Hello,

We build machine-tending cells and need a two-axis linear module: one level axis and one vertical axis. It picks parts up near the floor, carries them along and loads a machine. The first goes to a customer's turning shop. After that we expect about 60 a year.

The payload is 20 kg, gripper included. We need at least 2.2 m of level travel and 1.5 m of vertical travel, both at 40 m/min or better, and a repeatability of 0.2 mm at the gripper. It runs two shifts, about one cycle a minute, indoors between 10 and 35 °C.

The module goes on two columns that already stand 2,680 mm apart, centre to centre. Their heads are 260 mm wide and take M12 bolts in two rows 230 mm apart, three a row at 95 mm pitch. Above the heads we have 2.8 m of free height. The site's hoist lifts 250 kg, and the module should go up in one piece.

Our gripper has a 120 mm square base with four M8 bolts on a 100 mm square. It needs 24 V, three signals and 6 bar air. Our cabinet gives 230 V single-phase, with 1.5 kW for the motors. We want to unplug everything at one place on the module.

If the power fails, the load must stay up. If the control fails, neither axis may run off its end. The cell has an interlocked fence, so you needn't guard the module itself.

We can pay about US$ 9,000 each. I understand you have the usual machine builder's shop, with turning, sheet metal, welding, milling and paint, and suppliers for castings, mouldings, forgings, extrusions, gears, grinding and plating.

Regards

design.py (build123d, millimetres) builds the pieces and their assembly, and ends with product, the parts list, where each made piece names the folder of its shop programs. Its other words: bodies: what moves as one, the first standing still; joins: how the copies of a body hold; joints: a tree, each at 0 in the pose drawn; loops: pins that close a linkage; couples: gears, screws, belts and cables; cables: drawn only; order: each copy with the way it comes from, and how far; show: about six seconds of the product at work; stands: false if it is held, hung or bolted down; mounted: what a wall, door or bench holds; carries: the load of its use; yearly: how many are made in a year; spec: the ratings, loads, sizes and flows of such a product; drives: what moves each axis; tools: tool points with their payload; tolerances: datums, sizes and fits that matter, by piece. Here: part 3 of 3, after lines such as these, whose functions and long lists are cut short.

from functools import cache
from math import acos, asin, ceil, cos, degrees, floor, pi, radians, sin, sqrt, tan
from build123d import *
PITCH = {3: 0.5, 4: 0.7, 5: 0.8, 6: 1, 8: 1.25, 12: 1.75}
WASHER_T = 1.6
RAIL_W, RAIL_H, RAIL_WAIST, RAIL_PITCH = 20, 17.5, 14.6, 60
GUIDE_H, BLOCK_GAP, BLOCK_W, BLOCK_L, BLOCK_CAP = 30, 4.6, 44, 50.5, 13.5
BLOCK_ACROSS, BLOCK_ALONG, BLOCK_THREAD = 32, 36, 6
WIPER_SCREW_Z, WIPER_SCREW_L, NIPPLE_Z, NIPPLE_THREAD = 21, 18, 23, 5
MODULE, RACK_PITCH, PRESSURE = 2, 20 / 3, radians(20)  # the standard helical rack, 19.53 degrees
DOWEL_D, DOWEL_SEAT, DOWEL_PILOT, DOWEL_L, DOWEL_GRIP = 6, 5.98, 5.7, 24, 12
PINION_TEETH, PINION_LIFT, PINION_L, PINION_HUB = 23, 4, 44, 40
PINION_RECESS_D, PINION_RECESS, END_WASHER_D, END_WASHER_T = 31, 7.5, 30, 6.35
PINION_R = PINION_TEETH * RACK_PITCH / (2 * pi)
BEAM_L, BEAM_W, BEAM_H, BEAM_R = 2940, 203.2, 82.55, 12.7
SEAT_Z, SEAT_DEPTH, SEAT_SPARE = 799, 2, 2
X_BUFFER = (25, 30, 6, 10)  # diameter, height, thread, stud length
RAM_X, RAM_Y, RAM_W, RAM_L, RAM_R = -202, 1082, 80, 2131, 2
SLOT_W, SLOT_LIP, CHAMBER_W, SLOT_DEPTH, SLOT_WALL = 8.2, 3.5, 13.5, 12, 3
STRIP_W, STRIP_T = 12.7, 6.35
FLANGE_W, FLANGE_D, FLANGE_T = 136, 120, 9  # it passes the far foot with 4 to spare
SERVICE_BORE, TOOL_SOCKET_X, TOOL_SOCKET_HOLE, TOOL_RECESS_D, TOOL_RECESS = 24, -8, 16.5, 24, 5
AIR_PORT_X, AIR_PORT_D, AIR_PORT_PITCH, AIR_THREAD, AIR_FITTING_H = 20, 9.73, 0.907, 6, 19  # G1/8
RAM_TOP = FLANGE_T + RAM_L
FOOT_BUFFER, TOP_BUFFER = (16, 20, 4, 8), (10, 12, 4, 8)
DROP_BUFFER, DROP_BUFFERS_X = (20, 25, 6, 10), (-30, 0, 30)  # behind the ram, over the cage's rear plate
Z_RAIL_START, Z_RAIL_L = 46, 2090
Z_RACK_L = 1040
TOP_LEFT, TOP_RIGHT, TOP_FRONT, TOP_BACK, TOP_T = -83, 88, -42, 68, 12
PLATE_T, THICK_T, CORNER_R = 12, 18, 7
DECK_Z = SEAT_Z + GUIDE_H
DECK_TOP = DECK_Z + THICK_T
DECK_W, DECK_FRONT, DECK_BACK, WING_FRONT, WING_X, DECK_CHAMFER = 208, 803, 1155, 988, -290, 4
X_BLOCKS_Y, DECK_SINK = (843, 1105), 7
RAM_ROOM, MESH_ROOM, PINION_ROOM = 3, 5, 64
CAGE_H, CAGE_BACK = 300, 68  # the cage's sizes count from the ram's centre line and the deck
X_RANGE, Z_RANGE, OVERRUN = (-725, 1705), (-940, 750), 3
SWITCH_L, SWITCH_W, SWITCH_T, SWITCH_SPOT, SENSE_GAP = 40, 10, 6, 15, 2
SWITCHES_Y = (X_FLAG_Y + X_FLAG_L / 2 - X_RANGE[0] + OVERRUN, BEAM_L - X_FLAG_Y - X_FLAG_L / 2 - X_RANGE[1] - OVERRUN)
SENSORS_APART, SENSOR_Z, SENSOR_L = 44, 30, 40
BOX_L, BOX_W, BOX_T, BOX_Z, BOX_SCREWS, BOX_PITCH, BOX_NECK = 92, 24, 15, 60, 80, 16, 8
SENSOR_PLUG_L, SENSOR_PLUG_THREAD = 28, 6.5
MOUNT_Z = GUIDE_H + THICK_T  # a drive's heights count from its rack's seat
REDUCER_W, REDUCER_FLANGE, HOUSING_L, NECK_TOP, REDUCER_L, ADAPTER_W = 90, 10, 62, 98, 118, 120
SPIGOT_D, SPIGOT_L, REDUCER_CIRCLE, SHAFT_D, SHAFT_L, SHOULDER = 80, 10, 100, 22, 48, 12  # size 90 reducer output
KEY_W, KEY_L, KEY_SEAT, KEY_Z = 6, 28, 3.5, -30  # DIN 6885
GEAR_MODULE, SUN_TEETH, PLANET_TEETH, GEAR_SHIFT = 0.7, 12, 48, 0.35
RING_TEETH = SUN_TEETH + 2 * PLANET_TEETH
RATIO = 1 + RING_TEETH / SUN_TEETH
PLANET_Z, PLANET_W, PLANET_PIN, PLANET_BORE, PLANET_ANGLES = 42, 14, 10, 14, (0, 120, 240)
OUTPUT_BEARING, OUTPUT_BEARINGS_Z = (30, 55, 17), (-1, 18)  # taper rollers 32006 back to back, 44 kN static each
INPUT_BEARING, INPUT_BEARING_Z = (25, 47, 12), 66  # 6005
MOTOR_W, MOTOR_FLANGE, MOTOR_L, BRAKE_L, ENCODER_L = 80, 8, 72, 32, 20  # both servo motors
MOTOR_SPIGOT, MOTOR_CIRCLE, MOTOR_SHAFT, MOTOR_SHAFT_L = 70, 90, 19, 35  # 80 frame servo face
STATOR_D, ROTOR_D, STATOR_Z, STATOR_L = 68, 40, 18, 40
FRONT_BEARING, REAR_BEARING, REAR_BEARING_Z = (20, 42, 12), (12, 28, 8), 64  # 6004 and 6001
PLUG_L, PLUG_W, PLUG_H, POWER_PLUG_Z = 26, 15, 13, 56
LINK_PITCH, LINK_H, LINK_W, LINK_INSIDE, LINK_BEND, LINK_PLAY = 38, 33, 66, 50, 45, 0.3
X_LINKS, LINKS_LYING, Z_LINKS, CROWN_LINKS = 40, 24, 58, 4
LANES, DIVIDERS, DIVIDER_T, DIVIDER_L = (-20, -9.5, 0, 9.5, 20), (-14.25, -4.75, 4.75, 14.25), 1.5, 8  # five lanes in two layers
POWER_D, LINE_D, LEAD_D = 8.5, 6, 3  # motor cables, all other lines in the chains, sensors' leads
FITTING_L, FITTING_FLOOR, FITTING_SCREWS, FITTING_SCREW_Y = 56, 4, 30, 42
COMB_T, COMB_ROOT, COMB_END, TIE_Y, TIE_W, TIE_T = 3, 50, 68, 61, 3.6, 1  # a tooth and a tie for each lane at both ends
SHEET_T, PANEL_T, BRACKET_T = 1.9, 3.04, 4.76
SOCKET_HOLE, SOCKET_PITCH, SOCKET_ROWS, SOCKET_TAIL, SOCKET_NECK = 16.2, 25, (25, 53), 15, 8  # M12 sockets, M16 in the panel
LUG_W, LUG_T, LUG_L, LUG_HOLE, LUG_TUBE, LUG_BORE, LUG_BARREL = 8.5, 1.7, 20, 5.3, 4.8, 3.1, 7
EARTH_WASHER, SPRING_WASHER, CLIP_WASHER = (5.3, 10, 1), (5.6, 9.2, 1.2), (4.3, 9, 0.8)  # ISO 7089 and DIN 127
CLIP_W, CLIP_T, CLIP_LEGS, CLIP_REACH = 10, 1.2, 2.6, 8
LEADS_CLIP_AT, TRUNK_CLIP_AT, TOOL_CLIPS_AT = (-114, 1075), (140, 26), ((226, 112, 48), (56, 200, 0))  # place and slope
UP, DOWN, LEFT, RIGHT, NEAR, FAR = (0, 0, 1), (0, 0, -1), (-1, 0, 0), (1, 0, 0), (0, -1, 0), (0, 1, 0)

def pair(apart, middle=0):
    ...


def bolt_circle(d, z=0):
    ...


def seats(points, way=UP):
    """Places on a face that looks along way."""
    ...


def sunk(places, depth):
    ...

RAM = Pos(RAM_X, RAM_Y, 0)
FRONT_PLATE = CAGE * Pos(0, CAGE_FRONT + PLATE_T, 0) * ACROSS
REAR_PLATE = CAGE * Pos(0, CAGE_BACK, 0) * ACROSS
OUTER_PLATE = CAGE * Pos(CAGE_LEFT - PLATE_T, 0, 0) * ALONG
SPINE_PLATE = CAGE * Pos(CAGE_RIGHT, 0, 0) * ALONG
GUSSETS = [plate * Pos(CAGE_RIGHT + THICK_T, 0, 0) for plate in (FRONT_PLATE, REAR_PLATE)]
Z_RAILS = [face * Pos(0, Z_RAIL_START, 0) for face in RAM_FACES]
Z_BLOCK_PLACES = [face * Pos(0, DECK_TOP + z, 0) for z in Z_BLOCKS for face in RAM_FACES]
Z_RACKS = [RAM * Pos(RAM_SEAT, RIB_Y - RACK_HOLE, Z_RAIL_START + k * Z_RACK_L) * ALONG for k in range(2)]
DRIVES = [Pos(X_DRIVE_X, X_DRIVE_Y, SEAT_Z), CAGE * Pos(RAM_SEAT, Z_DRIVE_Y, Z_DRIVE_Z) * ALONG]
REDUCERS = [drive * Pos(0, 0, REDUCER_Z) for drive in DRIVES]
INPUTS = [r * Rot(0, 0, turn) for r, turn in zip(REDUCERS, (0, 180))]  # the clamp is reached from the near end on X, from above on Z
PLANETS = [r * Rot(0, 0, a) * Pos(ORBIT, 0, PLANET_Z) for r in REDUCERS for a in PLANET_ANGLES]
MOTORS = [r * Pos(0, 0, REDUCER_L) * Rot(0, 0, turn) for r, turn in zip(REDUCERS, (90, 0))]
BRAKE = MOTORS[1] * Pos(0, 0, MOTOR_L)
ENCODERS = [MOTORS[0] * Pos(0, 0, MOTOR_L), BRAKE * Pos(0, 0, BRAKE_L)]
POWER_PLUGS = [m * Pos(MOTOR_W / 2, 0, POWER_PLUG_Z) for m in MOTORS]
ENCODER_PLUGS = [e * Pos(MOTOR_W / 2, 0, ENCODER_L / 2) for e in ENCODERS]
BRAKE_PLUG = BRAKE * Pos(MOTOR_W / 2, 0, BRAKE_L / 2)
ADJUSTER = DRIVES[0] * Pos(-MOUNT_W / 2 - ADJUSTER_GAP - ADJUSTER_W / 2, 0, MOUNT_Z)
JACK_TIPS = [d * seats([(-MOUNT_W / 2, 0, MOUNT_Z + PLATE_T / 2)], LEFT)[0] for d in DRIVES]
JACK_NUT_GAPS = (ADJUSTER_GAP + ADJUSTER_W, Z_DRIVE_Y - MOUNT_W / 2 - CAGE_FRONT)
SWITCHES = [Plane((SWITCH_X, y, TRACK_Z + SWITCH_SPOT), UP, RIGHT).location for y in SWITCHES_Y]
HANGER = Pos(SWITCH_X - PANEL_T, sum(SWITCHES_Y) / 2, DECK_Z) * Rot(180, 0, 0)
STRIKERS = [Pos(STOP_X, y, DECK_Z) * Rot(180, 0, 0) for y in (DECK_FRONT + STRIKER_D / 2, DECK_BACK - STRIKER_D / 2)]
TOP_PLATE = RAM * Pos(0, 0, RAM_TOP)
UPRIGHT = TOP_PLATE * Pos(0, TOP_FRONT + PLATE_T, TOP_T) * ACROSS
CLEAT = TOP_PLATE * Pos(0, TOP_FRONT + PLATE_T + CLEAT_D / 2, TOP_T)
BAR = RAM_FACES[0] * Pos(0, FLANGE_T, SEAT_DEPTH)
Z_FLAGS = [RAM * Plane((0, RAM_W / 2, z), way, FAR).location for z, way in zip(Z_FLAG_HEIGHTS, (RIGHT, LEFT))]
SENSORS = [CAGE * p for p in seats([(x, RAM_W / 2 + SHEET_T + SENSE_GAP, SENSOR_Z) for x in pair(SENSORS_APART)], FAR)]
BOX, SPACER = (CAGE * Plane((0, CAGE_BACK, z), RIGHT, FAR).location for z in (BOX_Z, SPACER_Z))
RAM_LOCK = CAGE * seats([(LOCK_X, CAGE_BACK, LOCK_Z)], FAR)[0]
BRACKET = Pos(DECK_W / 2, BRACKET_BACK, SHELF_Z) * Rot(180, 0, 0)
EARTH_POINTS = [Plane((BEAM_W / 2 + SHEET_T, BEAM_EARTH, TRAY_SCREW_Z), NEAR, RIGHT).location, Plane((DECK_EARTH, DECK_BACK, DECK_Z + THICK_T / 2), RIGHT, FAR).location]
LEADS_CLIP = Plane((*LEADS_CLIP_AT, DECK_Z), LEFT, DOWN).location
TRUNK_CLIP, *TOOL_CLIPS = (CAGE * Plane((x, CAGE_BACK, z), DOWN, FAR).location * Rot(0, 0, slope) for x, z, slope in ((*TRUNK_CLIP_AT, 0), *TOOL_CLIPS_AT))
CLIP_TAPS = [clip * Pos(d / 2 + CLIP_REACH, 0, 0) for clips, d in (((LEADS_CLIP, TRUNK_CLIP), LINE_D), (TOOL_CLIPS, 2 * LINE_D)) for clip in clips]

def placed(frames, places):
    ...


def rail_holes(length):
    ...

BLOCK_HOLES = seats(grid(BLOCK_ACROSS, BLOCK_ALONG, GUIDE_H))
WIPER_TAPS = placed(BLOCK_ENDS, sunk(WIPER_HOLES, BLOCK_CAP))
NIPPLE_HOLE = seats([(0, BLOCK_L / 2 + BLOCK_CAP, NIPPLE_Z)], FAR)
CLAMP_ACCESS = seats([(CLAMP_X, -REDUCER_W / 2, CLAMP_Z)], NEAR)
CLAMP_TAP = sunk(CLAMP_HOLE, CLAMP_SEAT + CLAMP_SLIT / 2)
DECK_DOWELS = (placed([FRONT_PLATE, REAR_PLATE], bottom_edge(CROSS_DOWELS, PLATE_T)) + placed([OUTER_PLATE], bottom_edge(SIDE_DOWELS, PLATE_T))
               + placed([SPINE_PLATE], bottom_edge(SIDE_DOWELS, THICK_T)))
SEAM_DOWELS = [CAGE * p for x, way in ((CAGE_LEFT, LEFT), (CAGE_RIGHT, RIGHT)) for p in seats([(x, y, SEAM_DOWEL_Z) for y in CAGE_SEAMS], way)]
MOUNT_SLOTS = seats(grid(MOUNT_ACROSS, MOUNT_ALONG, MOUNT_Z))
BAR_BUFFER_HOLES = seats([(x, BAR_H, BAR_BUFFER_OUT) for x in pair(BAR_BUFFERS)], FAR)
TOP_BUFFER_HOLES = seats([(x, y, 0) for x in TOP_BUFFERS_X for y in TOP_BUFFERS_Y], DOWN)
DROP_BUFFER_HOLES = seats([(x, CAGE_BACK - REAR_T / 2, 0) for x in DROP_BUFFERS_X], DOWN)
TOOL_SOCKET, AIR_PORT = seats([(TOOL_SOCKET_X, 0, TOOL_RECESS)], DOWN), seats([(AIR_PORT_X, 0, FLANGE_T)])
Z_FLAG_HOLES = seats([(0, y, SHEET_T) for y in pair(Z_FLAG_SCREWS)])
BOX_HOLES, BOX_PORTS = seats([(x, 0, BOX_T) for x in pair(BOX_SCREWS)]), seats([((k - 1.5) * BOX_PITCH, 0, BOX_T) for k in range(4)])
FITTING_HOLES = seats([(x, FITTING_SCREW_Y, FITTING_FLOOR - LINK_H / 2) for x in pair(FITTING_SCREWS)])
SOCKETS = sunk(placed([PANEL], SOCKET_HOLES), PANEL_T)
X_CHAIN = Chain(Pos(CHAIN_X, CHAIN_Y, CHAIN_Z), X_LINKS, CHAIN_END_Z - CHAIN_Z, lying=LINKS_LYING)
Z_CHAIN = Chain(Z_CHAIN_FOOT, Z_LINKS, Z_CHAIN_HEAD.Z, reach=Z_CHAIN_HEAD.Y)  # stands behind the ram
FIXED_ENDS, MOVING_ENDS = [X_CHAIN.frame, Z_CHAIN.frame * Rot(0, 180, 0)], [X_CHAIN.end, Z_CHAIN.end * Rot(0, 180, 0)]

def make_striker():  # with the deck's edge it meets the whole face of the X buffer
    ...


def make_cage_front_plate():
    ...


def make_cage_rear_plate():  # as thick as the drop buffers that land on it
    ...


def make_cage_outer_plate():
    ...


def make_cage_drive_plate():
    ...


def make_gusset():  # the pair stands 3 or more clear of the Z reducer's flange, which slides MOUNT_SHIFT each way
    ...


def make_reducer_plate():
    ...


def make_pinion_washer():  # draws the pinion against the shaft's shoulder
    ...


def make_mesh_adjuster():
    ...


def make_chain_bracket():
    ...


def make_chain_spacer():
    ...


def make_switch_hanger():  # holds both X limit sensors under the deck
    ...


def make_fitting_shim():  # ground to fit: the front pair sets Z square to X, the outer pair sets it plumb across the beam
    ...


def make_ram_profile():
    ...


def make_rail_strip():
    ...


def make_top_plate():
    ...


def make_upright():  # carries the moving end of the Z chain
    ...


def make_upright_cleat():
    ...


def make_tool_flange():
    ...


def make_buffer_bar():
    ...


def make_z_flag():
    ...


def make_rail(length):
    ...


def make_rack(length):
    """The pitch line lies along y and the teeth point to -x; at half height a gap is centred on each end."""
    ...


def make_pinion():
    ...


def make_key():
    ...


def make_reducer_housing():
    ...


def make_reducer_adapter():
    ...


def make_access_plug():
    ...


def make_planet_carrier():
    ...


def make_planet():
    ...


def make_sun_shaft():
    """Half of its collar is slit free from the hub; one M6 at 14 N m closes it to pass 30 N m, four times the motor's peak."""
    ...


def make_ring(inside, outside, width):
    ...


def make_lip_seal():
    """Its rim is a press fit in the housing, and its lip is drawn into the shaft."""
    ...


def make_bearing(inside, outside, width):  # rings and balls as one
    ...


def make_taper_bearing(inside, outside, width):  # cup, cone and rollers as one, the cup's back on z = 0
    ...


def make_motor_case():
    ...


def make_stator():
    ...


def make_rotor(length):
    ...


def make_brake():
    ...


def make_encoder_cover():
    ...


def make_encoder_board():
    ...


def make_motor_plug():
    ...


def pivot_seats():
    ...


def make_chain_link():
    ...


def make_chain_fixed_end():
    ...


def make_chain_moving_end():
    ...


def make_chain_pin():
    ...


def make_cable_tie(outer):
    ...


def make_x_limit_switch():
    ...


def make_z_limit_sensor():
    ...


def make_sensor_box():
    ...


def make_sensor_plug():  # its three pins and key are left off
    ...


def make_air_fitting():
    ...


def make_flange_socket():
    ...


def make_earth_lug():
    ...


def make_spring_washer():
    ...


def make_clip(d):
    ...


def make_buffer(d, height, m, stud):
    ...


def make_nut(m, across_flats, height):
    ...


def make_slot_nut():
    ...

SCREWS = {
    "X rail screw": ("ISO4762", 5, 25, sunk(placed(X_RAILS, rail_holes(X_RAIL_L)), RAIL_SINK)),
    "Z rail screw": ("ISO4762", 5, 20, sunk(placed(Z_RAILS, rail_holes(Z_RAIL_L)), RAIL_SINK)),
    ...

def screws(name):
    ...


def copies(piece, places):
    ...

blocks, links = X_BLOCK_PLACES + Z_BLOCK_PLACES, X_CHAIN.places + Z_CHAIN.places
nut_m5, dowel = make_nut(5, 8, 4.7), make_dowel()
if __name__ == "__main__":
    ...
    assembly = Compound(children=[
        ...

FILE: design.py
        FRONT_PLATE * make_cage_front_plate(),  # Cage front plate-1
        REAR_PLATE * make_cage_rear_plate(),  # Cage rear plate-1
        OUTER_PLATE * make_cage_outer_plate(),  # Cage outer plate-1
        SPINE_PLATE * make_cage_drive_plate(),  # Cage drive plate-1
        *copies(make_gusset(), GUSSETS),  # Gusset
        *screws("Outer plate screw"),  # Outer plate screw
        *screws("Drive plate screw"),  # Drive plate screw
        *screws("Gusset screw"),  # Gusset screw
        *screws("Deck screw"),  # Deck screw
        *copies(dowel, sunk(DECK_DOWELS + SEAM_DOWELS, DOWEL_GRIP)),  # Cage dowel
        *copies(make_striker(), STRIKERS),  # Striker
        *screws("Striker screw"),  # Striker screw
        *copies(make_fitting_shim(), sunk(Z_BLOCK_PLACES, -GUIDE_H)),  # Fitting shim
        *screws("Z block screw"),  # Z block screw
        *screws("Front side screw"),  # Front side screw
        *screws("Rear side screw"),  # Rear side screw
        *screws("Ram lock screw"),  # Ram lock screw
        RAM_LOCK * make_nut(12, 18, 6),  # Ram lock nut-1
        HANGER * make_switch_hanger(),  # Switch hanger-1
        *screws("Hanger screw"),  # Hanger screw
        *copies(make_x_limit_switch(), SWITCHES),  # X limit switch
        *screws("Switch screw"),  # Switch screw
        BOX * make_sensor_box(),  # Sensor box-1
        *screws("Box screw"),  # Box screw
        *copies(make_sensor_plug(), placed([BOX], BOX_PORTS)),  # Sensor plug
        *copies(make_z_limit_sensor(), SENSORS),  # Z limit sensor
        *copies(make_nut(8, 13, 4), sunk(SENSORS, RAM_W / 2 + SHEET_T + SENSE_GAP - CAGE_BACK)),  # Sensor nut
        BRACKET * make_chain_bracket(),  # Chain bracket-1
        *screws("Bracket screw"),  # Bracket screw
        *copies(make_reducer_plate(), sunk(DRIVES, -MOUNT_Z)),  # Reducer plate
        *copies(make_ring(6.4, 12, WASHER_T), sunk(placed(DRIVES, MOUNT_SLOTS), -PLATE_T)),  # Mount washer
        *screws("Mount screw"),  # Mount screw
        ADJUSTER * make_mesh_adjuster(),  # Mesh adjuster-1
        *screws("Adjuster screw"),  # Adjuster screw
        *screws("Jack screw"),  # Jack screw
        *copies(nut_m5, [tip * Pos(0, 0, gap) for tip, gap in zip(JACK_TIPS, JACK_NUT_GAPS)]),  # Jack nut
        *copies(make_reducer_housing(), REDUCERS),  # Reducer housing
        *copies(make_reducer_adapter(), INPUTS),  # Reducer adapter
        *copies(make_access_plug(), placed(INPUTS, CLAMP_ACCESS)),  # Access plug
        *copies(make_planet_carrier(), REDUCERS),  # Planet carrier
        *copies(make_planet(), PLANETS),  # Planet
        *copies(make_ring(PLANET_PIN, PLANET_BORE, PLANET_W), PLANETS),  # Needle bearing
        *copies(make_sun_shaft(), INPUTS),  # Sun shaft
        *screws("Clamp screw"),  # Clamp screw
        *copies(make_taper_bearing(*OUTPUT_BEARING), placed(REDUCERS, [Pos(0, 0, OUTPUT_BEARINGS_Z[0] + OUTPUT_BEARING[2]) * Rot(180, 0, 0), Pos(0, 0, OUTPUT_BEARINGS_Z[1])])),  # Output bearing
        *copies(make_bearing(*INPUT_BEARING), sunk(REDUCERS, -INPUT_BEARING_Z)),  # Input bearing
        *copies(make_lip_seal(), sunk(REDUCERS, SPIGOT_L)),  # Output seal
        *screws("Reducer screw"),  # Reducer screw
        *copies(make_key(), placed(REDUCERS, [Pos(SHAFT_D / 2 - KEY_SEAT, 0, KEY_Z) * Rot(0, 90, 0)])),  # Key
        *copies(make_pinion(), sunk(DRIVES, -PINION_LIFT)),  # Pinion
        *copies(make_pinion_washer(), sunk(SCREWS["Pinion screw"][3], END_WASHER_T)),  # Pinion washer
        *screws("Pinion screw"),  # Pinion screw
        *copies(make_motor_case(), MOTORS),  # Motor case
        *copies(make_stator(), sunk(MOTORS, -STATOR_Z)),  # Motor stator
        MOTORS[0] * make_rotor(MOTOR_L),  # X rotor-1
        MOTORS[1] * make_rotor(MOTOR_L + BRAKE_L),  # Z rotor-1
        *copies(make_bearing(*FRONT_BEARING), MOTORS),  # Motor front bearing
        *copies(make_bearing(*REAR_BEARING), sunk(MOTORS, -REAR_BEARING_Z)),  # Motor rear bearing
        BRAKE * make_brake(),  # Brake-1
        BRAKE * Pos(0, 0, 13) * make_ring(36, 56, 14),  # Brake coil-1
        *copies(make_encoder_cover(), ENCODERS),  # Encoder cover
        *copies(make_encoder_board(), ENCODERS),  # Encoder board
        *copies(make_motor_plug(), [POWER_PLUGS[0], ENCODER_PLUGS[0], POWER_PLUGS[1], ENCODER_PLUGS[1], BRAKE_PLUG]),  # Motor plug
        *screws("Motor screw"),  # Motor screw
        RAM * Pos(0, 0, FLANGE_T) * make_ram_profile(),  # Ram profile-1
        *copies(make_rail_strip(), sunk(Z_RAILS, SLOT_LIP)),  # Rail strip
        *copies(make_rail(Z_RAIL_L), Z_RAILS),  # Z rail
        *screws("Z rail screw"),  # Z rail screw
        *copies(make_rack(Z_RACK_L), Z_RACKS),  # Z rack
        *screws("Z rack screw"),  # Z rack screw
        TOP_PLATE * make_top_plate(),  # Top plate-1
        *screws("Top plate screw"),  # Top plate screw
        *copies(make_buffer(*TOP_BUFFER), placed([TOP_PLATE], TOP_BUFFER_HOLES)),  # Top buffer

        *copies(make_buffer(*DROP_BUFFER), placed([TOP_PLATE], DROP_BUFFER_HOLES)),  # Drop buffer
        CLEAT * make_upright_cleat(),  # Upright cleat-1
        *screws("Cleat screw"),  # Cleat screw
        UPRIGHT * make_upright(),  # Upright-1
        *screws("Upright screw"),  # Upright screw
        RAM * make_tool_flange(),  # Tool flange-1
        *screws("Flange screw"),  # Flange screw
        RAM * TOOL_SOCKET[0] * make_flange_socket(),  # Flange socket-1
        RAM * AIR_PORT[0] * make_air_fitting(),  # Air fitting-1
        BAR * make_buffer_bar(),  # Buffer bar-1
        *screws("Bar screw"),  # Bar screw
        *copies(make_buffer(*FOOT_BUFFER), placed([BAR], BAR_BUFFER_HOLES)),  # Foot buffer
        *copies(make_z_flag(), Z_FLAGS),  # Z flag
        *screws("Z flag screw"),  # Z flag screw
        *copies(make_slot_nut(), sunk(placed(Z_FLAGS, Z_FLAG_HOLES), SHEET_T + SLOT_LIP)),  # Slot nut
        *copies(make_chain_fixed_end(), FIXED_ENDS),  # Chain fixed end
        *copies(make_chain_moving_end(), MOVING_ENDS),  # Chain moving end
        *copies(make_chain_link(), links),  # Chain link
        *copies(make_chain_pin(), placed(links + [X_CHAIN.end, Z_CHAIN.end], pivot_seats())),  # Chain pin
        *copies(make_cable_tie(LINE_D), X_CHAIN.ties(1, 2)),  # Cable tie
        *copies(make_cable_tie(POWER_D), X_CHAIN.ties(0, 4)),  # Long cable tie
        *copies(make_cable_tie(0), X_CHAIN.ties(3) + Z_CHAIN.ties(1, 3)),  # Short cable tie
        SPACER * make_chain_spacer(),  # Chain spacer-1
        *screws("Spacer screw"),  # Spacer screw
        *screws("Anchor screw"),  # Anchor screw
        *screws("Chain screw"),  # Chain screw
        *copies(nut_m5, [p * Rot(180, 0, 0) for end, t in ((FIXED_ENDS[0], SHEET_T), (MOVING_ENDS[0], BRACKET_T)) for p in sunk(placed([end], FITTING_HOLES), FITTING_FLOOR + t)]),  # Chain nut
        *copies(make_earth_lug(), EARTH_POINTS),  # Earth lug
        *copies(make_ring(*EARTH_WASHER), sunk(EARTH_POINTS, -LUG_T)),  # Earth washer
        *copies(make_spring_washer(), sunk(EARTH_POINTS, -LUG_T - EARTH_WASHER[2])),  # Lock washer
        *screws("Earth screw"),  # Earth screw
        *copies(make_clip(LINE_D), [LEADS_CLIP, TRUNK_CLIP]),  # Cable clip
        *copies(make_clip(2 * LINE_D), TOOL_CLIPS),  # Large cable clip
        *copies(make_ring(*CLIP_WASHER), sunk(CLIP_TAPS, -CLIP_LEGS)),  # Clip washer
        *screws("Clip screw"),  # Clip screw
    ])


# ================================================================ the product: pieces
def made(name, material, finish):
    return {name: {"folder": name.lower().replace(" ", "_"), "material": material, "finish": finish}}


def bought(unit, material, finish, grams, threads=None, **more):
    return {"bought": unit, "material": material, "finish": finish, "grams": grams, **({"threads": threads} if threads else {}), **more}


def threads(places, m, depth, male=False, pitch=None):
    return [{"male": male, "d": m, "pitch": pitch or PITCH[m], "from": list(p.position), "to": list((p * Pos(0, 0, -depth)).position)} for p in places]


def buffer_entry(sizes, finish, grams):
    d, height, m, stud = sizes
    return bought(f"polyurethane stud buffer {d} x {height}, M{m} x {stud}", "TPU", finish, grams, threads([Pos()], m, stud, male=True))


def socket_entry(coding, rating):
    return bought(f"circular connector M12 {coding}, rear panel mount, male, potted lead, {rating}", "brass, nickel plated", "nickel", 24, SOCKET_THREAD)


def tie_entry(length):
    return bought(f"nylon cable tie {TIE_W} x {length}", "PA6", "black plastic", 0.4, flexible=True)


ALUMINIUM, ANODISED, WHITE, BLACK, AMBER = "aluminium 6061-T6", "anodised aluminium", "#e6e4da paint", "black paint", "#dcdca0 plastic"
GUIDE = "profile rail and carriage 20, standard, cut to length, 17.8 kN"
RACK_SET = "helical rack and pinion set, module 2, 23 teeth, hardened and ground, cut to length"
REDUCER = "planetary reducer size 90, ratio 10, 100 N m, sealed and greased"
MOTOR = "AC servo motor 230 V 750 W 4.8 A, 2.4 N m, 3000 rpm, 80 frame, absolute encoder; on Z with a 24 V 4 N m spring brake"
CHAIN = "cable drag chain 25 x 50, pitch 38, radius 50, with separators, shelves and comb end fittings"
SOCKET_THREAD = threads([Pos(0, 0, SOCKET_NECK)], 16, SOCKET_NECK, male=True, pitch=1.5)

PIECES = {
    **made("Beam tube", "mild steel S235", WHITE),
    **made("Rack backing", "mild steel S235", "bright steel"),
    **made("Rail backing", "mild steel S235", "bright steel"),
    **made("Stop backing", "mild steel S235", "bright steel"),
    **made("End cap", "mild steel S235", WHITE),
    **made("Foot", "mild steel S235", WHITE),
    **made("Stop block", ALUMINIUM, ANODISED),
    **made("Switch track", ALUMINIUM, WHITE),
    **made("Chain tray", "galvanised steel DX51D", "zinc steel"),
    **made("Connector plate", "galvanised steel DX51D", "zinc steel"),
    **made("Carriage plate", ALUMINIUM, ANODISED),
    **made("Cage front plate", ALUMINIUM, ANODISED),
    **made("Cage rear plate", ALUMINIUM, ANODISED),
    **made("Cage outer plate", ALUMINIUM, ANODISED),
    **made("Cage drive plate", ALUMINIUM, ANODISED),
    **made("Gusset", ALUMINIUM, ANODISED),
    **made("Striker", ALUMINIUM, ANODISED),
    **made("Reducer plate", ALUMINIUM, ANODISED),
    **made("Pinion washer", "structural steel S355", "blackened steel"),
    **made("Mesh adjuster", ALUMINIUM, ANODISED),
    **made("Chain bracket", "mild steel S235", "zinc steel"),
    **made("Chain spacer", ALUMINIUM, ANODISED),
    **made("Switch hanger", "galvanised steel DX51D", "zinc steel"),
    **made("X flag", "mild steel S235", "zinc steel"),
    **made("Z flag", "galvanised steel DX51D", "zinc steel"),
    **made("Fitting shim", "mild steel S235", "ground steel"),
    **made("Ram profile", "aluminium 6063-T6", ANODISED),
    **made("Rail strip", "mild steel S235", "bright steel"),
    **made("Top plate", ALUMINIUM, ANODISED),
    **made("Upright", ALUMINIUM, ANODISED),
    **made("Upright cleat", ALUMINIUM, ANODISED),
    **made("Tool flange", ALUMINIUM, ANODISED),
    **made("Buffer bar", ALUMINIUM, ANODISED),
    "X rail": bought(GUIDE, "bearing steel", "ground steel", 6475),
    "Z rail": bought(GUIDE, "bearing steel", "ground steel", 4620),
    "Guide block": bought(GUIDE, "bearing steel", "ground steel", 272, threads(BLOCK_HOLES, 5, BLOCK_THREAD) + threads(WIPER_TAPS, 3, BLOCK_THREAD)),
    "Block end cap": bought(GUIDE, "acetal (POM)", "#16382c plastic", 11, threads(NIPPLE_HOLE, 6, NIPPLE_THREAD + 2, pitch=0.75)),
    "Wiper screw": bought(GUIDE, "bolt steel 23MnB4", "zinc steel", 1, threads([Pos(0, 0, -2)], 3, WIPER_SCREW_L - 2, male=True)),
    "Grease nipple": bought(GUIDE, "mild steel", "zinc steel", 3, threads([Pos()], 6, NIPPLE_THREAD, male=True, pitch=0.75)),
    "X rack": bought(RACK_SET, "steel C45", "blackened steel", 5660),
    "Z rack": bought(RACK_SET, "steel C45", "blackened steel", 4260),
    "Pinion": bought(RACK_SET, "case-hardening steel 16MnCr5", "blackened steel", 385),
    "Key": bought("parallel key DIN6885 A 6 x 6 x 28, steel C45", "steel C45", "bright steel", 7.5),
    "Reducer housing": bought(REDUCER, "alloy steel 42CrMo4", "#c4bda8 paint", 2200),
    "Reducer adapter": bought(REDUCER, "aluminium", BLACK, 1100, threads(seats(bolt_circle(MOTOR_CIRCLE, REDUCER_L)), 5, 14)),
    "Access plug": bought(REDUCER, "PA6", "dark grey plastic", 0.6),
    "Planet carrier": bought(REDUCER, "alloy steel 42CrMo4", "ground steel", 700, threads(seats([(0, 0, -SHAFT_L)], DOWN), 8, 19)),
    "Planet": bought(REDUCER, "case-hardening steel 16MnCr5", "ground steel", 76),
    "Needle bearing": bought(REDUCER, "bearing steel", "ground steel", 6),
    "Sun shaft": bought(REDUCER, "case-hardening steel 16MnCr5", "ground steel", 260, threads(CLAMP_TAP, 6, 14)),
    "Output bearing": bought(REDUCER, "bearing steel", "ground steel", 170),
    "Input bearing": bought(REDUCER, "bearing steel", "ground steel", 80),
    "Output seal": bought(REDUCER, "rubber NBR", "black rubber", 18),
    "Motor case": bought(MOTOR, "aluminium", BLACK, 560),
    "Motor stator": bought(MOTOR, "electrical steel M270-35A", "copper", 780),
    "X rotor": bought(MOTOR, "steel C45", "ground steel", 560),
    "Z rotor": bought(MOTOR, "steel C45", "ground steel", 620),
    "Motor front bearing": bought(MOTOR, "bearing steel", "ground steel", 69),
    "Motor rear bearing": bought(MOTOR, "bearing steel", "ground steel", 22),
    "Brake": bought(MOTOR, "mild steel", BLACK, 620),
    "Brake coil": bought(MOTOR, "copper", "copper", 110),
    "Encoder cover": bought(MOTOR, "PBT-GF30", "black plastic", 80),
    "Encoder board": bought(MOTOR, "FR4", "green plastic", 10),
    "Motor plug": bought(MOTOR, "PBT-GF30 V0", "black plastic", 12),
    "Chain link": bought(CHAIN, "PA6-GF30", "black plastic", 35),
    "Chain pin": bought(CHAIN, "acetal (POM)", "#e0b82c plastic", 0.9),
    "Chain fixed end": bought(CHAIN, "PA6-GF30", "black plastic", 30),
    "Chain moving end": bought(CHAIN, "PA6-GF30", "black plastic", 32),
    "Short cable tie": tie_entry(80),
    "Cable tie": tie_entry(100),
    "Long cable tie": tie_entry(140),
    "X buffer": buffer_entry(X_BUFFER, AMBER, 22),
    "Foot buffer": buffer_entry(FOOT_BUFFER, AMBER, 7),
    "Top buffer": buffer_entry(TOP_BUFFER, "light grey plastic", 3),
    "Drop buffer": buffer_entry(DROP_BUFFER, AMBER, 14),
    "X limit switch": bought("flat inductive proximity sensor 24 V, normally closed, 4 mm range, lead with M8 plug", "PBT-GF30", "light grey plastic", 15),
    "Z limit sensor": bought("inductive proximity sensor M8 x 1, 24 V, normally closed, 4 mm range, lead with M8 plug", "brass", "nickel", 15,
                             threads([Pos(0, 0, SENSOR_L - 6)], 8, SENSOR_L - 6, male=True, pitch=1)),
    "Sensor box": bought("passive sensor distribution box, four M8 sockets, moulded cable, 24 V, 2 A", "PBT-GF30", "dark grey plastic", 45,
                         threads(BOX_PORTS, 8, SENSOR_PLUG_THREAD + 1, pitch=1)),
    "Sensor plug": bought("circular connector M8, 3 pins, keyed, moulded on the sensor's lead", "PBT-GF30", "black plastic", 4,
                          threads([Pos()], 8, SENSOR_PLUG_THREAD, male=True, pitch=1)),
    "Power socket": socket_entry("S", "3 + PE, 630 V, 16 A"),
    "Z power socket": socket_entry("K", "4 + PE, 630 V, 16 A"),
    "X encoder socket": socket_entry("X", "8 pins, 50 V, 0.5 A"),
    "Z encoder socket": socket_entry("Y", "8 pins, 50 V, 0.5 A"),
    "Brake socket": socket_entry("T", "4 pins, 63 V, 12 A"),
    "Signal socket": socket_entry("A", "8 pins, 30 V, 2 A"),
    "Tool socket": socket_entry("B", "5 pins, 60 V, 4 A"),
    "Flange socket": bought("circular connector M12 B, front panel mount, female, potted lead, 5 pins, 60 V, 4 A", "brass, nickel plated", "nickel", 22,
                            threads([Pos()], 16, SOCKET_TAIL, male=True, pitch=1.5)),
    "Air union": bought("push-in bulkhead union for 6 mm tube, M16 x 1.5, 10 bar", "brass, nickel plated", "nickel", 26, SOCKET_THREAD),
    "Air fitting": bought("push-in fitting for 6 mm tube, G1/8, 10 bar", "brass, nickel plated", "nickel", 11,
                          threads([Pos()], AIR_PORT_D, AIR_THREAD, male=True, pitch=AIR_PORT_PITCH)),
    "Socket nut": bought("panel lock nut M16 x 1.5", "brass, nickel plated", "nickel", 2.8, threads([Pos(0, 0, 3)], 16, 3, pitch=1.5)),
    "Slot nut": bought("slide-in T-slot nut, slot 8, M5, steel", "mild steel", "zinc steel", 11, threads([Pos()], 5, STRIP_T)),
    "Earth lug": bought("bare ring terminal 4 mm2, M5", "copper, tinned", "tin", 1.5),
    "Lock washer": bought("spring lock washer M5, DIN 127 B, 5.1 x 9.2 x 1.2", "zinc steel", "zinc steel", 0.4),
    "Cable clip": bought("nylon P-clip 6 mm, 10 wide, M4, black", "PA6", "black plastic", 0.65, flexible=True),
    "Large cable clip": bought("nylon P-clip 12 mm, 10 wide, M4, black", "PA6", "black plastic", 1, flexible=True),
    "Earth washer": {"bought": "ISO7089 M5"},
    "Clip washer": {"bought": "ISO7089 M4"},
    **{name: {"bought": f"ISO2338 {DOWEL_D}x{DOWEL_L}"} for name in ("Rack dowel", "Cage dowel")},
    **{name: {"bought": "ISO7089 M6"} for name in ("Mount washer", "Stud washer")},
    "Stud nut": {"bought": "ISO4032 M6"},
    "Sensor nut": {"bought": "ISO4035 M8x1"},
    "Ram lock nut": {"bought": "ISO4035 M12"},
    **{name: {"bought": "ISO4032 M5"} for name in ("Panel nut", "Jack nut", "Chain nut")},
    **{name: {"bought": f"{standard} M{m}x{length}"} for name, (standard, m, length, _) in SCREWS.items()},
}
for name in ("X rail screw", "Z rail screw", "X rack screw", "Z rack screw", "Stop screw", "Reducer screw", "Mount screw", "Clamp screw"):
    PIECES[name]["finish"] = "blackened steel"  # class 12.9; in aluminium they get the torque of class 8.8


# ================================================================ the product: bodies and joints
def some(name, first, last=None):
    return [f"{name}-{k}" for k in range(first, (last or first) + 1)]


def every(*names):
    return [copy for name in names for copy in some(name, 1, len(SCREWS[name][3]))]


def share(name, count, k):
    """The k-th set of so many copies."""
    return some(name, count * (k - 1) + 1, count * k)


def numbered(k, *names):
    return [f"{name}-{k}" for name in names]


def guide(*numbers):
    return [copy for k in numbers for copy in numbered(k, "Guide block", "Grease nipple") + share("Block end cap", 2, k) + share("Wiper screw", 4, k)]


def reducer_fixed(k):
    return numbered(k, "Reducer housing", "Reducer adapter", "Input bearing", "Output seal") + share("Output bearing", 2, k)


def motor_fixed(k):
    extras = some("Motor plug", 1, 2) if k == 1 else some("Motor plug", 3, 5) + ["Brake-1", "Brake coil-1"]
    return numbered(k, "Motor case", "Motor stator", "Motor front bearing", "Motor rear bearing", "Encoder cover", "Encoder board") + extras


def way_of(place, way=UP):
    return [round(v, 6) for v in (place * Pos(way)).position - place.position]


def hinge(name, on, place):
    return {"name": name, "type": "hinge", "on": on, "moves": name, "at": list(place.position), "axis": way_of(place)}


EARTH_STACK = ("Earth lug", "Earth washer", "Lock washer", "Earth screw")
CLIPS = some("Cable clip", 1, 2) + some("Large cable clip", 1, 2)
TIES = {"Chain fixed end-1": some("Cable tie", 1, 2) + some("Long cable tie", 1, 2) + ["Short cable tie-1"],
        "Chain moving end-1": some("Cable tie", 3, 4) + some("Long cable tie", 3, 4) + ["Short cable tie-2"],
        "Chain fixed end-2": some("Short cable tie", 3, 4), "Chain moving end-2": some("Short cable tie", 5, 6)}
DOWELLED = ([("Carriage plate", f"Cage {wall} plate") for wall in ("front", "rear", "outer", "drive") for _ in range(2)]
            + [(f"Cage {side} plate", f"Cage {wall} plate") for side in ("outer", "drive") for wall in ("front", "rear")])
LINKS = X_LINKS + Z_LINKS
CLOSING_PIN = {"X": X_LINKS, "Z": ceil(Z_CHAIN.lying) + 2}  # the Z chain stands on both its ends, and its two runs meet in the crown
# Each chain: its lie, the numbers of its links, the bodies at its fixed and its moving end, and which way its end goes with the axis.
CHAINS = {"X": (X_CHAIN, range(1, X_LINKS + 1), "beam", "carriage", 1), "Z": (Z_CHAIN, range(X_LINKS + 1, LINKS + 1), "carriage", "ram", -1)}
BODIES = {
    "beam": ["Beam tube-1"],
    "carriage": guide(*range(1, 9))
    + numbered(1, "Carriage plate", "Cage front plate", "Cage rear plate", "Cage outer plate", "Cage drive plate", "Chain bracket", "Mesh adjuster",
               "Switch hanger", "Sensor box", "Chain spacer", "Chain moving end")
    + [copy for k in (1, 2) for copy in reducer_fixed(k) + motor_fixed(k)
       + numbered(k, "Gusset", "Striker", "X limit switch", "Z limit sensor", "Sensor nut", "Reducer plate", "Jack nut", "Access plug")]
    + every("X block screw", "Z block screw", "Outer plate screw", "Drive plate screw", "Gusset screw", "Deck screw", "Striker screw", "Hanger screw", "Switch screw",
            "Box screw", "Bracket screw", "Adjuster screw", "Jack screw", "Mount screw", "Reducer screw", "Motor screw", "Chain screw", "Spacer screw", "Clip screw",
            "Front side screw", "Rear side screw", "Ram lock screw")
    + ["Ram lock nut-1"]
    + some("Cage dowel", 1, len(DOWELLED)) + some("Fitting shim", 1, 4) + some("Mount washer", 1, 8) + some("Sensor plug", 1, 4)
    + share("Chain nut", 2, 2) + share("Chain pin", 2, LINKS + 1) + TIES["Chain moving end-1"] + ["Chain fixed end-2"] + TIES["Chain fixed end-2"]
    + numbered(2, *EARTH_STACK) + CLIPS + some("Clip washer", 1, len(CLIPS)),
    "ram": numbered(1, "Ram profile", "Top plate", "Upright", "Upright cleat", "Tool flange", "Flange socket", "Air fitting", "Buffer bar") + ["Socket nut-9"]
    + [copy for k in (1, 2) for copy in numbered(k, "Rail strip", "Z rail", "Z rack", "Foot buffer", "Z flag")]
    + some("Top buffer", 1, 4) + some("Drop buffer", 1, 3) + some("Slot nut", 1, 4) + some("Rack dowel", 5, 6)
    + every("Z rail screw", "Z rack screw", "Top plate screw", "Flange screw", "Cleat screw", "Upright screw", "Bar screw", "Z flag screw")
    + ["Chain moving end-2"] + share("Anchor screw", 2, 2) + share("Chain pin", 2, LINKS + 2) + TIES["Chain moving end-2"],
}
JOINTS = [
    {"name": "X", "type": "slide", "on": "beam", "moves": "carriage", "at": [0, sum(X_BLOCKS_Y) / 2, SEAT_Z + RAIL_H], "axis": FAR, "range": X_RANGE},
    {"name": "Z", "type": "slide", "on": "carriage", "moves": "ram", "at": [RAM_X, RAM_Y, DECK_TOP + CAGE_H / 2], "axis": UP, "range": Z_RANGE},
]
COUPLES = []
for k, axis, sense in ((1, "X", -1), (2, "Z", 1)):
    pinion, rotor = f"{axis} pinion", f"{axis} rotor"
    BODIES[pinion] = numbered(k, "Planet carrier", "Key", "Pinion", "Pinion washer", "Pinion screw")
    BODIES[rotor] = [f"{axis} rotor-1"] + numbered(k, "Sun shaft", "Clamp screw")
    JOINTS += [hinge(pinion, "carriage", REDUCERS[k - 1]), hinge(rotor, "carriage", MOTORS[k - 1])]
    COUPLES += [{"follows": pinion, "drive": axis, "ratio": sense * degrees(1 / PINION_R), "between": [f"Pinion-{k}", f"{axis} rack-1"], "unit": True},  # it runs on both lengths
                {"follows": rotor, "drive": pinion, "ratio": RATIO, "between": [f"Sun shaft-{k}", f"Planet carrier-{k}"], "unit": True}]
    for n in range(3 * k - 2, 3 * k + 1):
        BODIES[f"planet {n}"] = numbered(n, "Planet", "Needle bearing")
        JOINTS.append(hinge(f"planet {n}", pinion, PLANETS[n - 1]))
        COUPLES.append({"follows": f"planet {n}", "drive": pinion, "ratio": -RING_TEETH / PLANET_TEETH, "between": [f"Planet-{n}", f"Planet carrier-{k}"], "unit": True})
LOOPS, LINK_PINS = [], {}
for axis, (chain, numbers, fixed, moving, _) in CHAINS.items():
    members, closing = [fixed, *(f"link {k}" for k in numbers), moving], CLOSING_PIN[axis]
    pins, bends = chain.places + [chain.end], chain.bends(chain.lying)
    BODIES |= {f"link {k}": [f"Chain link-{k}"] + share("Chain pin", 2, k) for k in numbers}
    for n in [*range(closing), *range(chain.links, closing, -1)]:
        on, link, across = (members[n], members[n + 1], LEFT) if n < closing else (members[n + 1], members[n], RIGHT)
        LINK_PINS[link] = n
        JOINTS.append({"name": link, "type": "hinge", "on": on, "moves": link, "at": list(pins[n].position), "axis": way_of(chain.frame, across),
                       "range": [-bends[n], LINK_BEND - bends[n]], "limp": True})
    LOOPS.append({"between": members[closing:closing + 2], "at": list(pins[closing].position), "axis": RIGHT})

MOTOR_RATED, MOTOR_PEAK, MOTOR_RPM, EFFICIENCY = 2.4, 7.2, 3000, 0.92
THRUST = RATIO * EFFICIENCY * 1000 / PINION_R  # newtons for each N m of the motor
DRIVE_RATING = {"rated": floor(MOTOR_RATED * THRUST), "peak": floor(MOTOR_PEAK * THRUST), "speed": floor(MOTOR_RPM / 60 / RATIO * PINION_TEETH * RACK_PITCH)}


# ================================================================ the product: cables
def point(body, place, at=(0, 0, 0), way=UP):
    return [body, list((place * Pos(at)).position), way_of(place, way)]


def free(*points):
    """Where a cable hangs free over the carriage."""
    return [["carriage", at, way] for at, way in points]


def from_socket(k):
    return point("beam", SOCKETS[k], (0, 0, -SOCKET_TAIL), DOWN)


def into_plug(plug):
    return point("carriage", plug, (PLUG_H / 2, -PLUG_L / 2 - 6, 0), FAR)


def at_lug(body, k, way):
    return point(body, EARTH_POINTS[k], (LUG_L - LUG_W / 2, 0, LINE_D / 2), way)


def through_clips(clips, d, aside=0):
    return [point("carriage", clip, (aside, y, d / 2 + CLIP_T), FAR) for clip in clips for y in pair(CLIP_W)]


def through_chain(axis, d, lane, layer):
    """From comb to comb, in a compartment of its own."""
    chain, numbers, fixed, moving, _ = CHAINS[axis]
    x, z = LANES[lane], layer * (COMB_T + d) / 2
    return [*(point(fixed, chain.frame, (x, y, -z), NEAR) for y in (COMB_END, COMB_ROOT)),
            *(point(f"link {k}", place, (x, LINK_PITCH / 2, z), FAR) for k, place in zip(numbers, chain.places)),
            *(point(moving, chain.end, (x, y, z), FAR) for y in (COMB_ROOT, COMB_END))]


def chain_cable(d, finish, start, lane, layer, *onward):
    return {"d": d, "finish": finish, "through": [start, *through_chain("X", d, lane, layer), *onward]}


def to_tool(side, x, z):
    """Up the rear gusset, through the Z chain, and down inside the ram to x, z over the tool's face."""
    return [*through_clips(TOOL_CLIPS, 2 * LINE_D, side * LINE_D / 2), *through_chain("Z", LINE_D, 2 + side, INNER),
            *(point("ram", TOP_PLATE, (-side * 4, 0, height), DOWN) for height in (TOP_T, 0)), *(point("ram", RAM, (x, 0, z + above), DOWN) for above in (200, 0))]


def sensor_lead(port, *through):
    return {"d": LEAD_D, "finish": SIGNAL, "through": [*through, point("carriage", BOX * BOX_PORTS[port], (0, 0, SENSOR_PLUG_L), DOWN)]}


def from_switch(k, aside):
    """From an X limit switch, back under the deck and through its clip."""
    return [point("carriage", SWITCHES[k], (SWITCH_L / 2, 0, SWITCH_T / 2), RIGHT), *free(([LEADS_CLIP_AT[0] - aside, SWITCHES_Y[k] + 14, DECK_Z - 7], FAR)),
            *through_clips([LEADS_CLIP], LINE_D, aside), *free(([LEADS_CLIP_AT[0] - aside, DECK_BACK, DECK_Z - 6], FAR))]


def air_passage(place, inlet, outlet):
    """Through the fitting at one end of the tool's air tube."""
    return {"of": "air", "bar": 6, "in": list((place * Pos(0, 0, inlet)).position), "out": list((place * Pos(0, 0, outlet)).position), "bore": 4}


POWER, SIGNAL, EARTH, AIR = "black rubber", "dark grey plastic", "green plastic", "blue plastic"
OUTER, INNER = 1, -1  # the layers of a chain, by their side of its bend
CABLES = [
    chain_cable(POWER_D, POWER, from_socket(0), 0, OUTER,
                *free(([116, 1149, 917], LEFT), ([84, 1117, 920], NEAR), ([88, 1005, 930], [0, -1, 0.2]), ([82, 945, 985], [-0.3, -0.45, 1])), into_plug(POWER_PLUGS[0])),
    chain_cable(LINE_D, SIGNAL, from_socket(1), 1, OUTER,
                *free(([116, 1159, 919], LEFT), ([73, 1117, 926], NEAR), ([76, 1015, 940], [0, -1, 0.3]), ([66, 955, 1015], [-0.35, -0.45, 1])), into_plug(ENCODER_PLUGS[0])),
    chain_cable(POWER_D, POWER, from_socket(3), 4, OUTER, *free(([158, 1150, 940], [-1, 0, 0.3]), ([104, 1130, 954], [-1, -0.4, 0.4])), into_plug(POWER_PLUGS[1])),
    chain_cable(LINE_D, SIGNAL, from_socket(6), 3, INNER, *free(([178, 1165, 934], UP), ([152, 1142, 974], [-1, -0.9, 0.5])), into_plug(ENCODER_PLUGS[1])),
    chain_cable(LINE_D, SIGNAL, from_socket(7), 4, INNER, *free(([188, 1178, 936], UP), ([132, 1154, 972], [-1, -0.8, 0.15])), into_plug(BRAKE_PLUG)),
    chain_cable(LINE_D, SIGNAL, from_socket(4), 1, INNER, *free(([114, 1161, 898], [-1, 0, -0.15])), *through_clips([TRUNK_CLIP], LINE_D),
                point("carriage", BOX, (BOX_L / 2 + BOX_NECK, 0, BOX_T / 2), LEFT)),
    chain_cable(LINE_D, EARTH, at_lug("beam", 0, RIGHT), 0, INNER, *free(([146, 1143, 876], [-0.2, 0.3, -1])), at_lug("carriage", 1, LEFT)),
    chain_cable(LINE_D, AIR, from_socket(2), 2, OUTER, *free(([114, 1171, 915], LEFT)), *to_tool(-1, AIR_PORT_X, FLANGE_T + AIR_FITTING_H)),
    chain_cable(LINE_D, SIGNAL, from_socket(5), 2, INNER, *free(([114, 1171, 906], LEFT)), *to_tool(1, TOOL_SOCKET_X, TOOL_RECESS + SOCKET_TAIL)),
    sensor_lead(0, point("carriage", SENSORS[0], (0, 0, SENSOR_L)), *free(([-225, 1208, 892], UP))),
    sensor_lead(1, *from_switch(0, -LEAD_D / 2), *free(([-160, 1208, 830], [-1, 0.3, 0.3]), ([-210, 1213, 885], UP))),
    sensor_lead(2, *from_switch(1, LEAD_D / 2), *free(([-156, 1202, 836], [-1, 0.3, 0.4]), ([-194, 1211, 887], UP))),
    sensor_lead(3, point("carriage", SENSORS[1], (0, 0, SENSOR_L)), *free(([-179, 1208, 892], UP))),
]


# ================================================================ the product: order of assembly
def put(names, way, travel=60):
    return {"put": [names] if isinstance(names, str) else names, "from": way, "travel": travel}


def drive_steps(k, axis):
    """Reducer, plate and pinion are built aside; X's go in clear of the rack and slide into mesh, Z's before the ram."""
    drive = DRIVES[k - 1]
    out, inward = way_of(drive), way_of(drive, DOWN)
    gears = numbered(k, "Planet carrier", "Sun shaft") + share("Planet", 3, k) + share("Needle bearing", 3, k)
    return [
        {"group": f"{axis} drive", "steps": [
            {"put": reducer_fixed(k) + gears},
            put(f"Reducer plate-{k}", inward),
            *[{"put": [screw], "path": [way_of(drive, (0, 0, 22)), way_of(drive, corner)]} for screw, corner in zip(share("Reducer screw", 4, k), bolt_circle(REDUCER_CIRCLE))],
            put(f"Key-{k}", way_of(drive, RIGHT), 20),
            put(f"Pinion-{k}", inward), put(f"Pinion washer-{k}", inward), put(f"Pinion screw-{k}", inward)]},
        {"put": [f"@{axis} drive"], "path": [[-MESH_ROOM, 0, 0], [0, 0, 120]]} if axis == "X" else put("@Z drive", out, 260),
        put(share("Mount washer", 4, k), out, 30), put(share("Mount screw", 4, k), out, 30)]


def motor_steps(k, axis):
    out, aside = way_of(DRIVES[k - 1]), way_of(INPUTS[k - 1], NEAR)
    return [put(motor_fixed(k) + [f"{axis} rotor-1"], out), put(share("Motor screw", 4, k), out, 150),
            put(f"Clamp screw-{k}", aside), put(f"Access plug-{k}", aside, 20)]  # both come in the reducer, and the screw is only tightened


def pin_steps(k, place):
    return [put(pin, way_of(place, way), 15) for pin, way in zip(share("Chain pin", 2, k), (RIGHT, LEFT))]


def link_steps(numbers, places):  # the chain is sold ready linked
    """Each link is pushed over the one before and pinned from both sides."""
    return [step for k, place in zip(numbers, places) for step in (put(f"Chain link-{k}", way_of(place, FAR), 40), *pin_steps(k, place))]


ORDER = [
    {"put": ["Beam tube-1"]}, put(["Rack backing-1"] + some("Rail backing", 1, 2), NEAR, BEAM_L), put("Stop backing-1", NEAR), put("Stop backing-2", FAR),
    put("End cap-1", NEAR), put("End cap-2", FAR), put(some("Foot", 1, 2), DOWN),
    put(some("X rail", 1, 2), UP), put(every("X rail screw"), UP),
    # Each rack is clamped to its shoulder, set to pitch and screwed tight; then its dowel holes are drilled and reamed through it.
    put("X rack-1", UP), put("X rack-2", UP), put(every("X rack screw"), UP), put(some("Rack dowel", 1, 4), UP),
    *[put(guide(k), NEAR, X_BLOCKS_Y[1] + 60) for k in range(1, 5)],
    put(some("Switch track", 1, 2), LEFT), put(every("Track screw"), LEFT), put(some("X flag", 1, 2), LEFT), put(every("X flag screw"), LEFT),
    put("Chain tray-1", RIGHT), put(every("Tray screw"), RIGHT), *[put(copy, RIGHT, 30) for copy in numbered(1, *EARTH_STACK)],
    *[put(copy, RIGHT, 30) for copy in ("Earth stud-1", "Stud nut-1", "Stud washer-1", "Stud washer-2", "Stud nut-2")],
    {"group": "connectors", "steps": [
        {"put": ["Connector plate-1"]},
        put(numbered(1, "Power socket", "X encoder socket", "Air union", "Z power socket", "Signal socket", "Tool socket", "Z encoder socket", "Brake socket"), NEAR),
        put(some("Socket nut", 1, len(SOCKETS)), FAR)]},
    put("@connectors", UP), put(every("Panel screw"), UP), put(some("Panel nut", 1, 2), DOWN),
    {"group": "carriage", "steps": [
        {"put": ["Cage drive plate-1"]}, put(some("Gusset", 1, 2), RIGHT), put(every("Gusset screw"), LEFT),
        put(["Cage front plate-1", "Cage rear plate-1"], LEFT), put(every("Drive plate screw"), RIGHT),
        put("Cage outer plate-1", LEFT), put(every("Outer plate screw"), LEFT), put("Carriage plate-1", DOWN), put(every("Deck screw"), DOWN),
        # The cage is squared and screwed tight; then its dowel holes are drilled and reamed, and the five plates stay a matched set.
        put(some("Cage dowel", 1, 8), DOWN), put(some("Cage dowel", 9, 10), LEFT), put(some("Cage dowel", 11, 12), RIGHT),
        put(some("Striker", 1, 2), DOWN), put(every("Striker screw"), DOWN),
        put("Switch hanger-1", DOWN), put(every("Hanger screw"), DOWN), put(some("X limit switch", 1, 2), RIGHT), put(every("Switch screw"), RIGHT),
        put("Chain bracket-1", RIGHT), put(every("Bracket screw"), RIGHT)]},
    put("@carriage", UP, 120), put(every("X block screw"), UP),
    *drive_steps(1, "X"), put("Mesh adjuster-1", LEFT), put(every("Adjuster screw"), UP), put("Jack screw-1", LEFT), put("Jack nut-1", LEFT),
    *drive_steps(2, "Z"), put("Jack screw-2", NEAR), put("Jack nut-2", NEAR),
    put("Ram lock screw-1", FAR), put("Ram lock nut-1", FAR),
    {"group": "ram", "steps": [
        {"put": ["Ram profile-1"]}, put(some("Rail strip", 1, 2), UP, RAM_L),
        put("Z rail-1", NEAR), put(every("Z rail screw")[:len(rail_holes(Z_RAIL_L))], NEAR),
        put("Z rail-2", LEFT), put(every("Z rail screw")[len(rail_holes(Z_RAIL_L)):], LEFT),
        put("Z rack-1", RIGHT), put("Z rack-2", RIGHT), put(every("Z rack screw"), RIGHT), put(some("Rack dowel", 5, 6), RIGHT),  # set, screwed tight and reamed as on X
        put(some("Slot nut", 1, 2), DOWN, 150), put(some("Slot nut", 3, 4), UP, 350),
        *[put(guide(k), UP, RAM_TOP - DECK_TOP) for k in range(5, 9)],
        put("Top plate-1", UP), put(every("Top plate screw"), UP), put(some("Top buffer", 1, 4) + some("Drop buffer", 1, 3), DOWN),
        put("Upright cleat-1", UP), put(every("Cleat screw"), UP), put("Upright-1", NEAR), put(every("Upright screw"), NEAR)]},
    {"put": ["@ram"], "path": [[0, MESH_ROOM, 0], [0, 0, DECK_TOP + CAGE_H]]},  # it stays on the hoist until the Z motor's brake holds it
    *[put(share("Fitting shim", 2, k), UP, CAGE_H) for k in (1, 2)], put(share("Z block screw", 8, 1), NEAR), put(share("Z block screw", 8, 2), LEFT),
    put(every("Front side screw"), NEAR, 90), put(every("Rear side screw"), FAR),  # turned up to the blocks once the ram is plumb
    {"group": "flange", "steps": [{"put": ["Tool flange-1"]}, put("Flange socket-1", DOWN), put("Socket nut-9", UP), put("Air fitting-1", UP)]},
    put("@flange", DOWN), put(every("Flange screw"), DOWN), put("Buffer bar-1", NEAR), put(every("Bar screw"), NEAR), put(some("Foot buffer", 1, 2), UP),
    put(some("Z flag", 1, 2), FAR), put(every("Z flag screw"), FAR), put(some("Z limit sensor", 1, 2), FAR), put(some("Sensor nut", 1, 2), FAR),
    put("Sensor box-1", FAR), put(every("Box screw"), FAR), put(some("Sensor plug", 1, 4), FAR, 30),
    put(some("Stop block", 1, 2), UP), put(every("Stop screw"), UP), put("X buffer-1", FAR), put("X buffer-2", NEAR),
    *motor_steps(1, "X"), *motor_steps(2, "Z"),
    {"group": "X chain", "steps": [
        {"put": ["Chain fixed end-1"]}, *link_steps(CHAINS["X"][1], X_CHAIN.places), put("Chain moving end-1", FAR, 40), *pin_steps(LINKS + 1, X_CHAIN.end)]},
    put("@X chain", UP), put(share("Anchor screw", 2, 1) + every("Chain screw"), UP, 30), put(some("Chain nut", 1, 4), DOWN, 30),
    put("Chain spacer-1", FAR), put("Chain fixed end-2", FAR), put(every("Spacer screw"), FAR), put("Chain moving end-2", FAR), put(share("Anchor screw", 2, 2), FAR, 30),
    {"group": "Z chain", "steps": [{"put": [f"Chain link-{X_LINKS + 1}"]}, *link_steps(CHAINS["Z"][1][1:], Z_CHAIN.places[1:])]},
    put("@Z chain", UP), *pin_steps(X_LINKS + 1, Z_CHAIN.places[0]), *pin_steps(LINKS + 2, Z_CHAIN.end),
    {"put": [tie for ties in TIES.values() for tie in ties], "in_place": "tied"},  # once the cables are laid in
    *[put(copy, FAR, 30) for copy in numbered(2, *EARTH_STACK)],
    *[put(copy, way_of(tap), 30) for k, (clip, tap) in enumerate(zip(CLIPS, CLIP_TAPS), 1) for copy in [clip] + numbered(k, "Clip washer", "Clip screw")],
]

def run(axis, *stops):
    chain, numbers, _, _, sense = CHAINS[axis]
    home, at_rest, moves = chain.reach(chain.lying), chain.bends(chain.lying), []
    pins = {f"link {k}": LINK_PINS[f"link {k}"] for k in numbers}
    for start, end in zip(stops, stops[1:]):
        first, last = (chain.lying_for(home + sense * at) for at in (start, end))
        thirds = range(floor(3 * min(first, last) + 1.1), ceil(3 * max(first, last) - 0.1))
        stations = sorted((k / 3 for k in thirds), reverse=last < first) + [last]
        for lying in stations:
            bends = chain.bends(lying)
            moves.append({"move": {axis: round(sense * (chain.reach(lying) - home), 2), **{link: bends[n] - at_rest[n] for link, n in pins.items()}},
                          "seconds": abs(end - start) / DRIVE_RATING["speed"] / len(stations), "steady": True})
    return moves


MACHINE_X, CHUCK_Z, CARRY_Z = 1300, 400, Z_RANGE[1]
SHOW = [*run("Z", 0, CARRY_Z), *run("X", 0, MACHINE_X), *run("Z", CARRY_Z, CHUCK_Z, CARRY_Z), *run("X", MACHINE_X, 0), *run("Z", CARRY_Z, 0)]

product = {
    "name": "Two-axis rack linear module",
    "yearly": 60,
    "pieces": PIECES,
    "bodies": BODIES,
    "joins": [*([copy, "Beam tube-1", "weld"] for copy in some("End cap", 1, 2) + some("Foot", 1, 2)),  # MAG; the caps are dressed flush, the feet's beads left off
              *([copy, "Beam tube-1", "weld"] for copy in ["Rack backing-1"] + some("Rail backing", 1, 2) + some("Stop backing", 1, 2)),  # only tacked, at the tube's mouths
              *([copy, "Beam tube-1", "press"] for copy in some("Rack dowel", 1, 4)), *([copy, "Ram profile-1", "press"] for copy in some("Rack dowel", 5, 6)),
              *([f"Cage dowel-{k}", f"{plate}-1", "press"] for k, plates in enumerate(DOWELLED, 1) for plate in plates),
              ["X rotor-1", "Sun shaft-1", "clamp"], ["Z rotor-1", "Sun shaft-2", "clamp"],
              *([tie, end, "tie"] for end, ties in TIES.items() for tie in ties)],
    "tolerances": {"together": list(dict.fromkeys(DOWELLED))},  # the cage's dowel holes are reamed through both plates at assembly
    "joints": JOINTS,
    "couples": COUPLES,
    "loops": LOOPS,
    "drives": [{"joint": "X", "by": ["Motor stator-1", "X rotor-1"], **DRIVE_RATING, "brake": False},  # both motors go on last
               {"joint": "Z", "by": ["Motor stator-2", "Z rotor-1"], **DRIVE_RATING, "brake": True}],
    "tools": [{"on": "Tool flange-1", "at": [RAM_X, RAM_Y, 0], "payload_kg": 20}],
    # The cabinet stands apart; its cables plug into the connector plate in the middle of the beam, where no two sockets are coded alike.
    #   230 V, 2.5 kVA mains, through a 16 A breaker, feeds two 750 W servo drives: 4.8 A rated and 14.4 A peak to each motor; they trip on overload.
    #   Except when braking, the drives hold X to 1.2 N m and Z to 2.4 N m, which keeps both motors within 1.5 kW.
    #   24 V, 4 A supply feeds the brake (0.5 A), four limit sensors (10 mA each) and the tool (2 A); each drive gives its encoder 5 V, 0.2 A.
    #   All cables in the chains are TPE chain cables, rated for a radius of 5 diameters; the chains give the thickest 6.
    #   X motor, Z motor: drive output, power socket (S on X, K on Z), screened 4 x 1 mm2 with earth, through the X chain.
    #   X encoder, Z encoder: the drive's feedback input, encoder socket (X on X, Y on Z), three screened pairs, through the X chain.
    #   Z brake: brake relay, brake socket (T), 2 x 0.5 mm2, through the X chain; without current the springs apply it.
    #   Limit sensors: the drives' limit inputs, signal socket (A), 6 x 0.25 mm2 through the X chain to the sensor box, where each has its M8 plug.
    #   Tool: 24 V and three signals from the tool socket (B), 5 x 0.34 mm2, and 6 mm air tube for 6 bar, through both chains and the ram to the flange.
    #   Earth: the cabinet's lead to the beam's M6 stud, and 4 mm2 through the X chain to the carriage, each lug on bare metal under its own screw.
    #   The cabinet's two-channel stop button is of stop category 1: both drives brake at peak torque, within 16 mm, the brake relay drops
    #   at standstill, and after 0.3 s the torque is cut. Without mains, each drive's dynamic brake shorts its motor while the Z brake closes.
    #   Before the Z motor comes off, the ram is locked with its screw or let down on its drop buffers.
    "cables": CABLES,
    "order": ORDER,
    "show": SHOW,
    "carries": [{"on": ["Tool flange-1"], "newtons": 200}],
    "stands": False,
    "mounted": some("Foot", 1, 2),  # bolted down inside the user's interlocked fence: racks and pinions run open
    "spec": {"grams": 190000, "volts": 230, "watts": 1500,
             "flows": [air_passage(SOCKETS[2], SOCKET_NECK + 8, 2 - SOCKET_TAIL), air_passage(RAM * AIR_PORT[0], AIR_FITTING_H - 2, 1 - FLANGE_T)]},
}
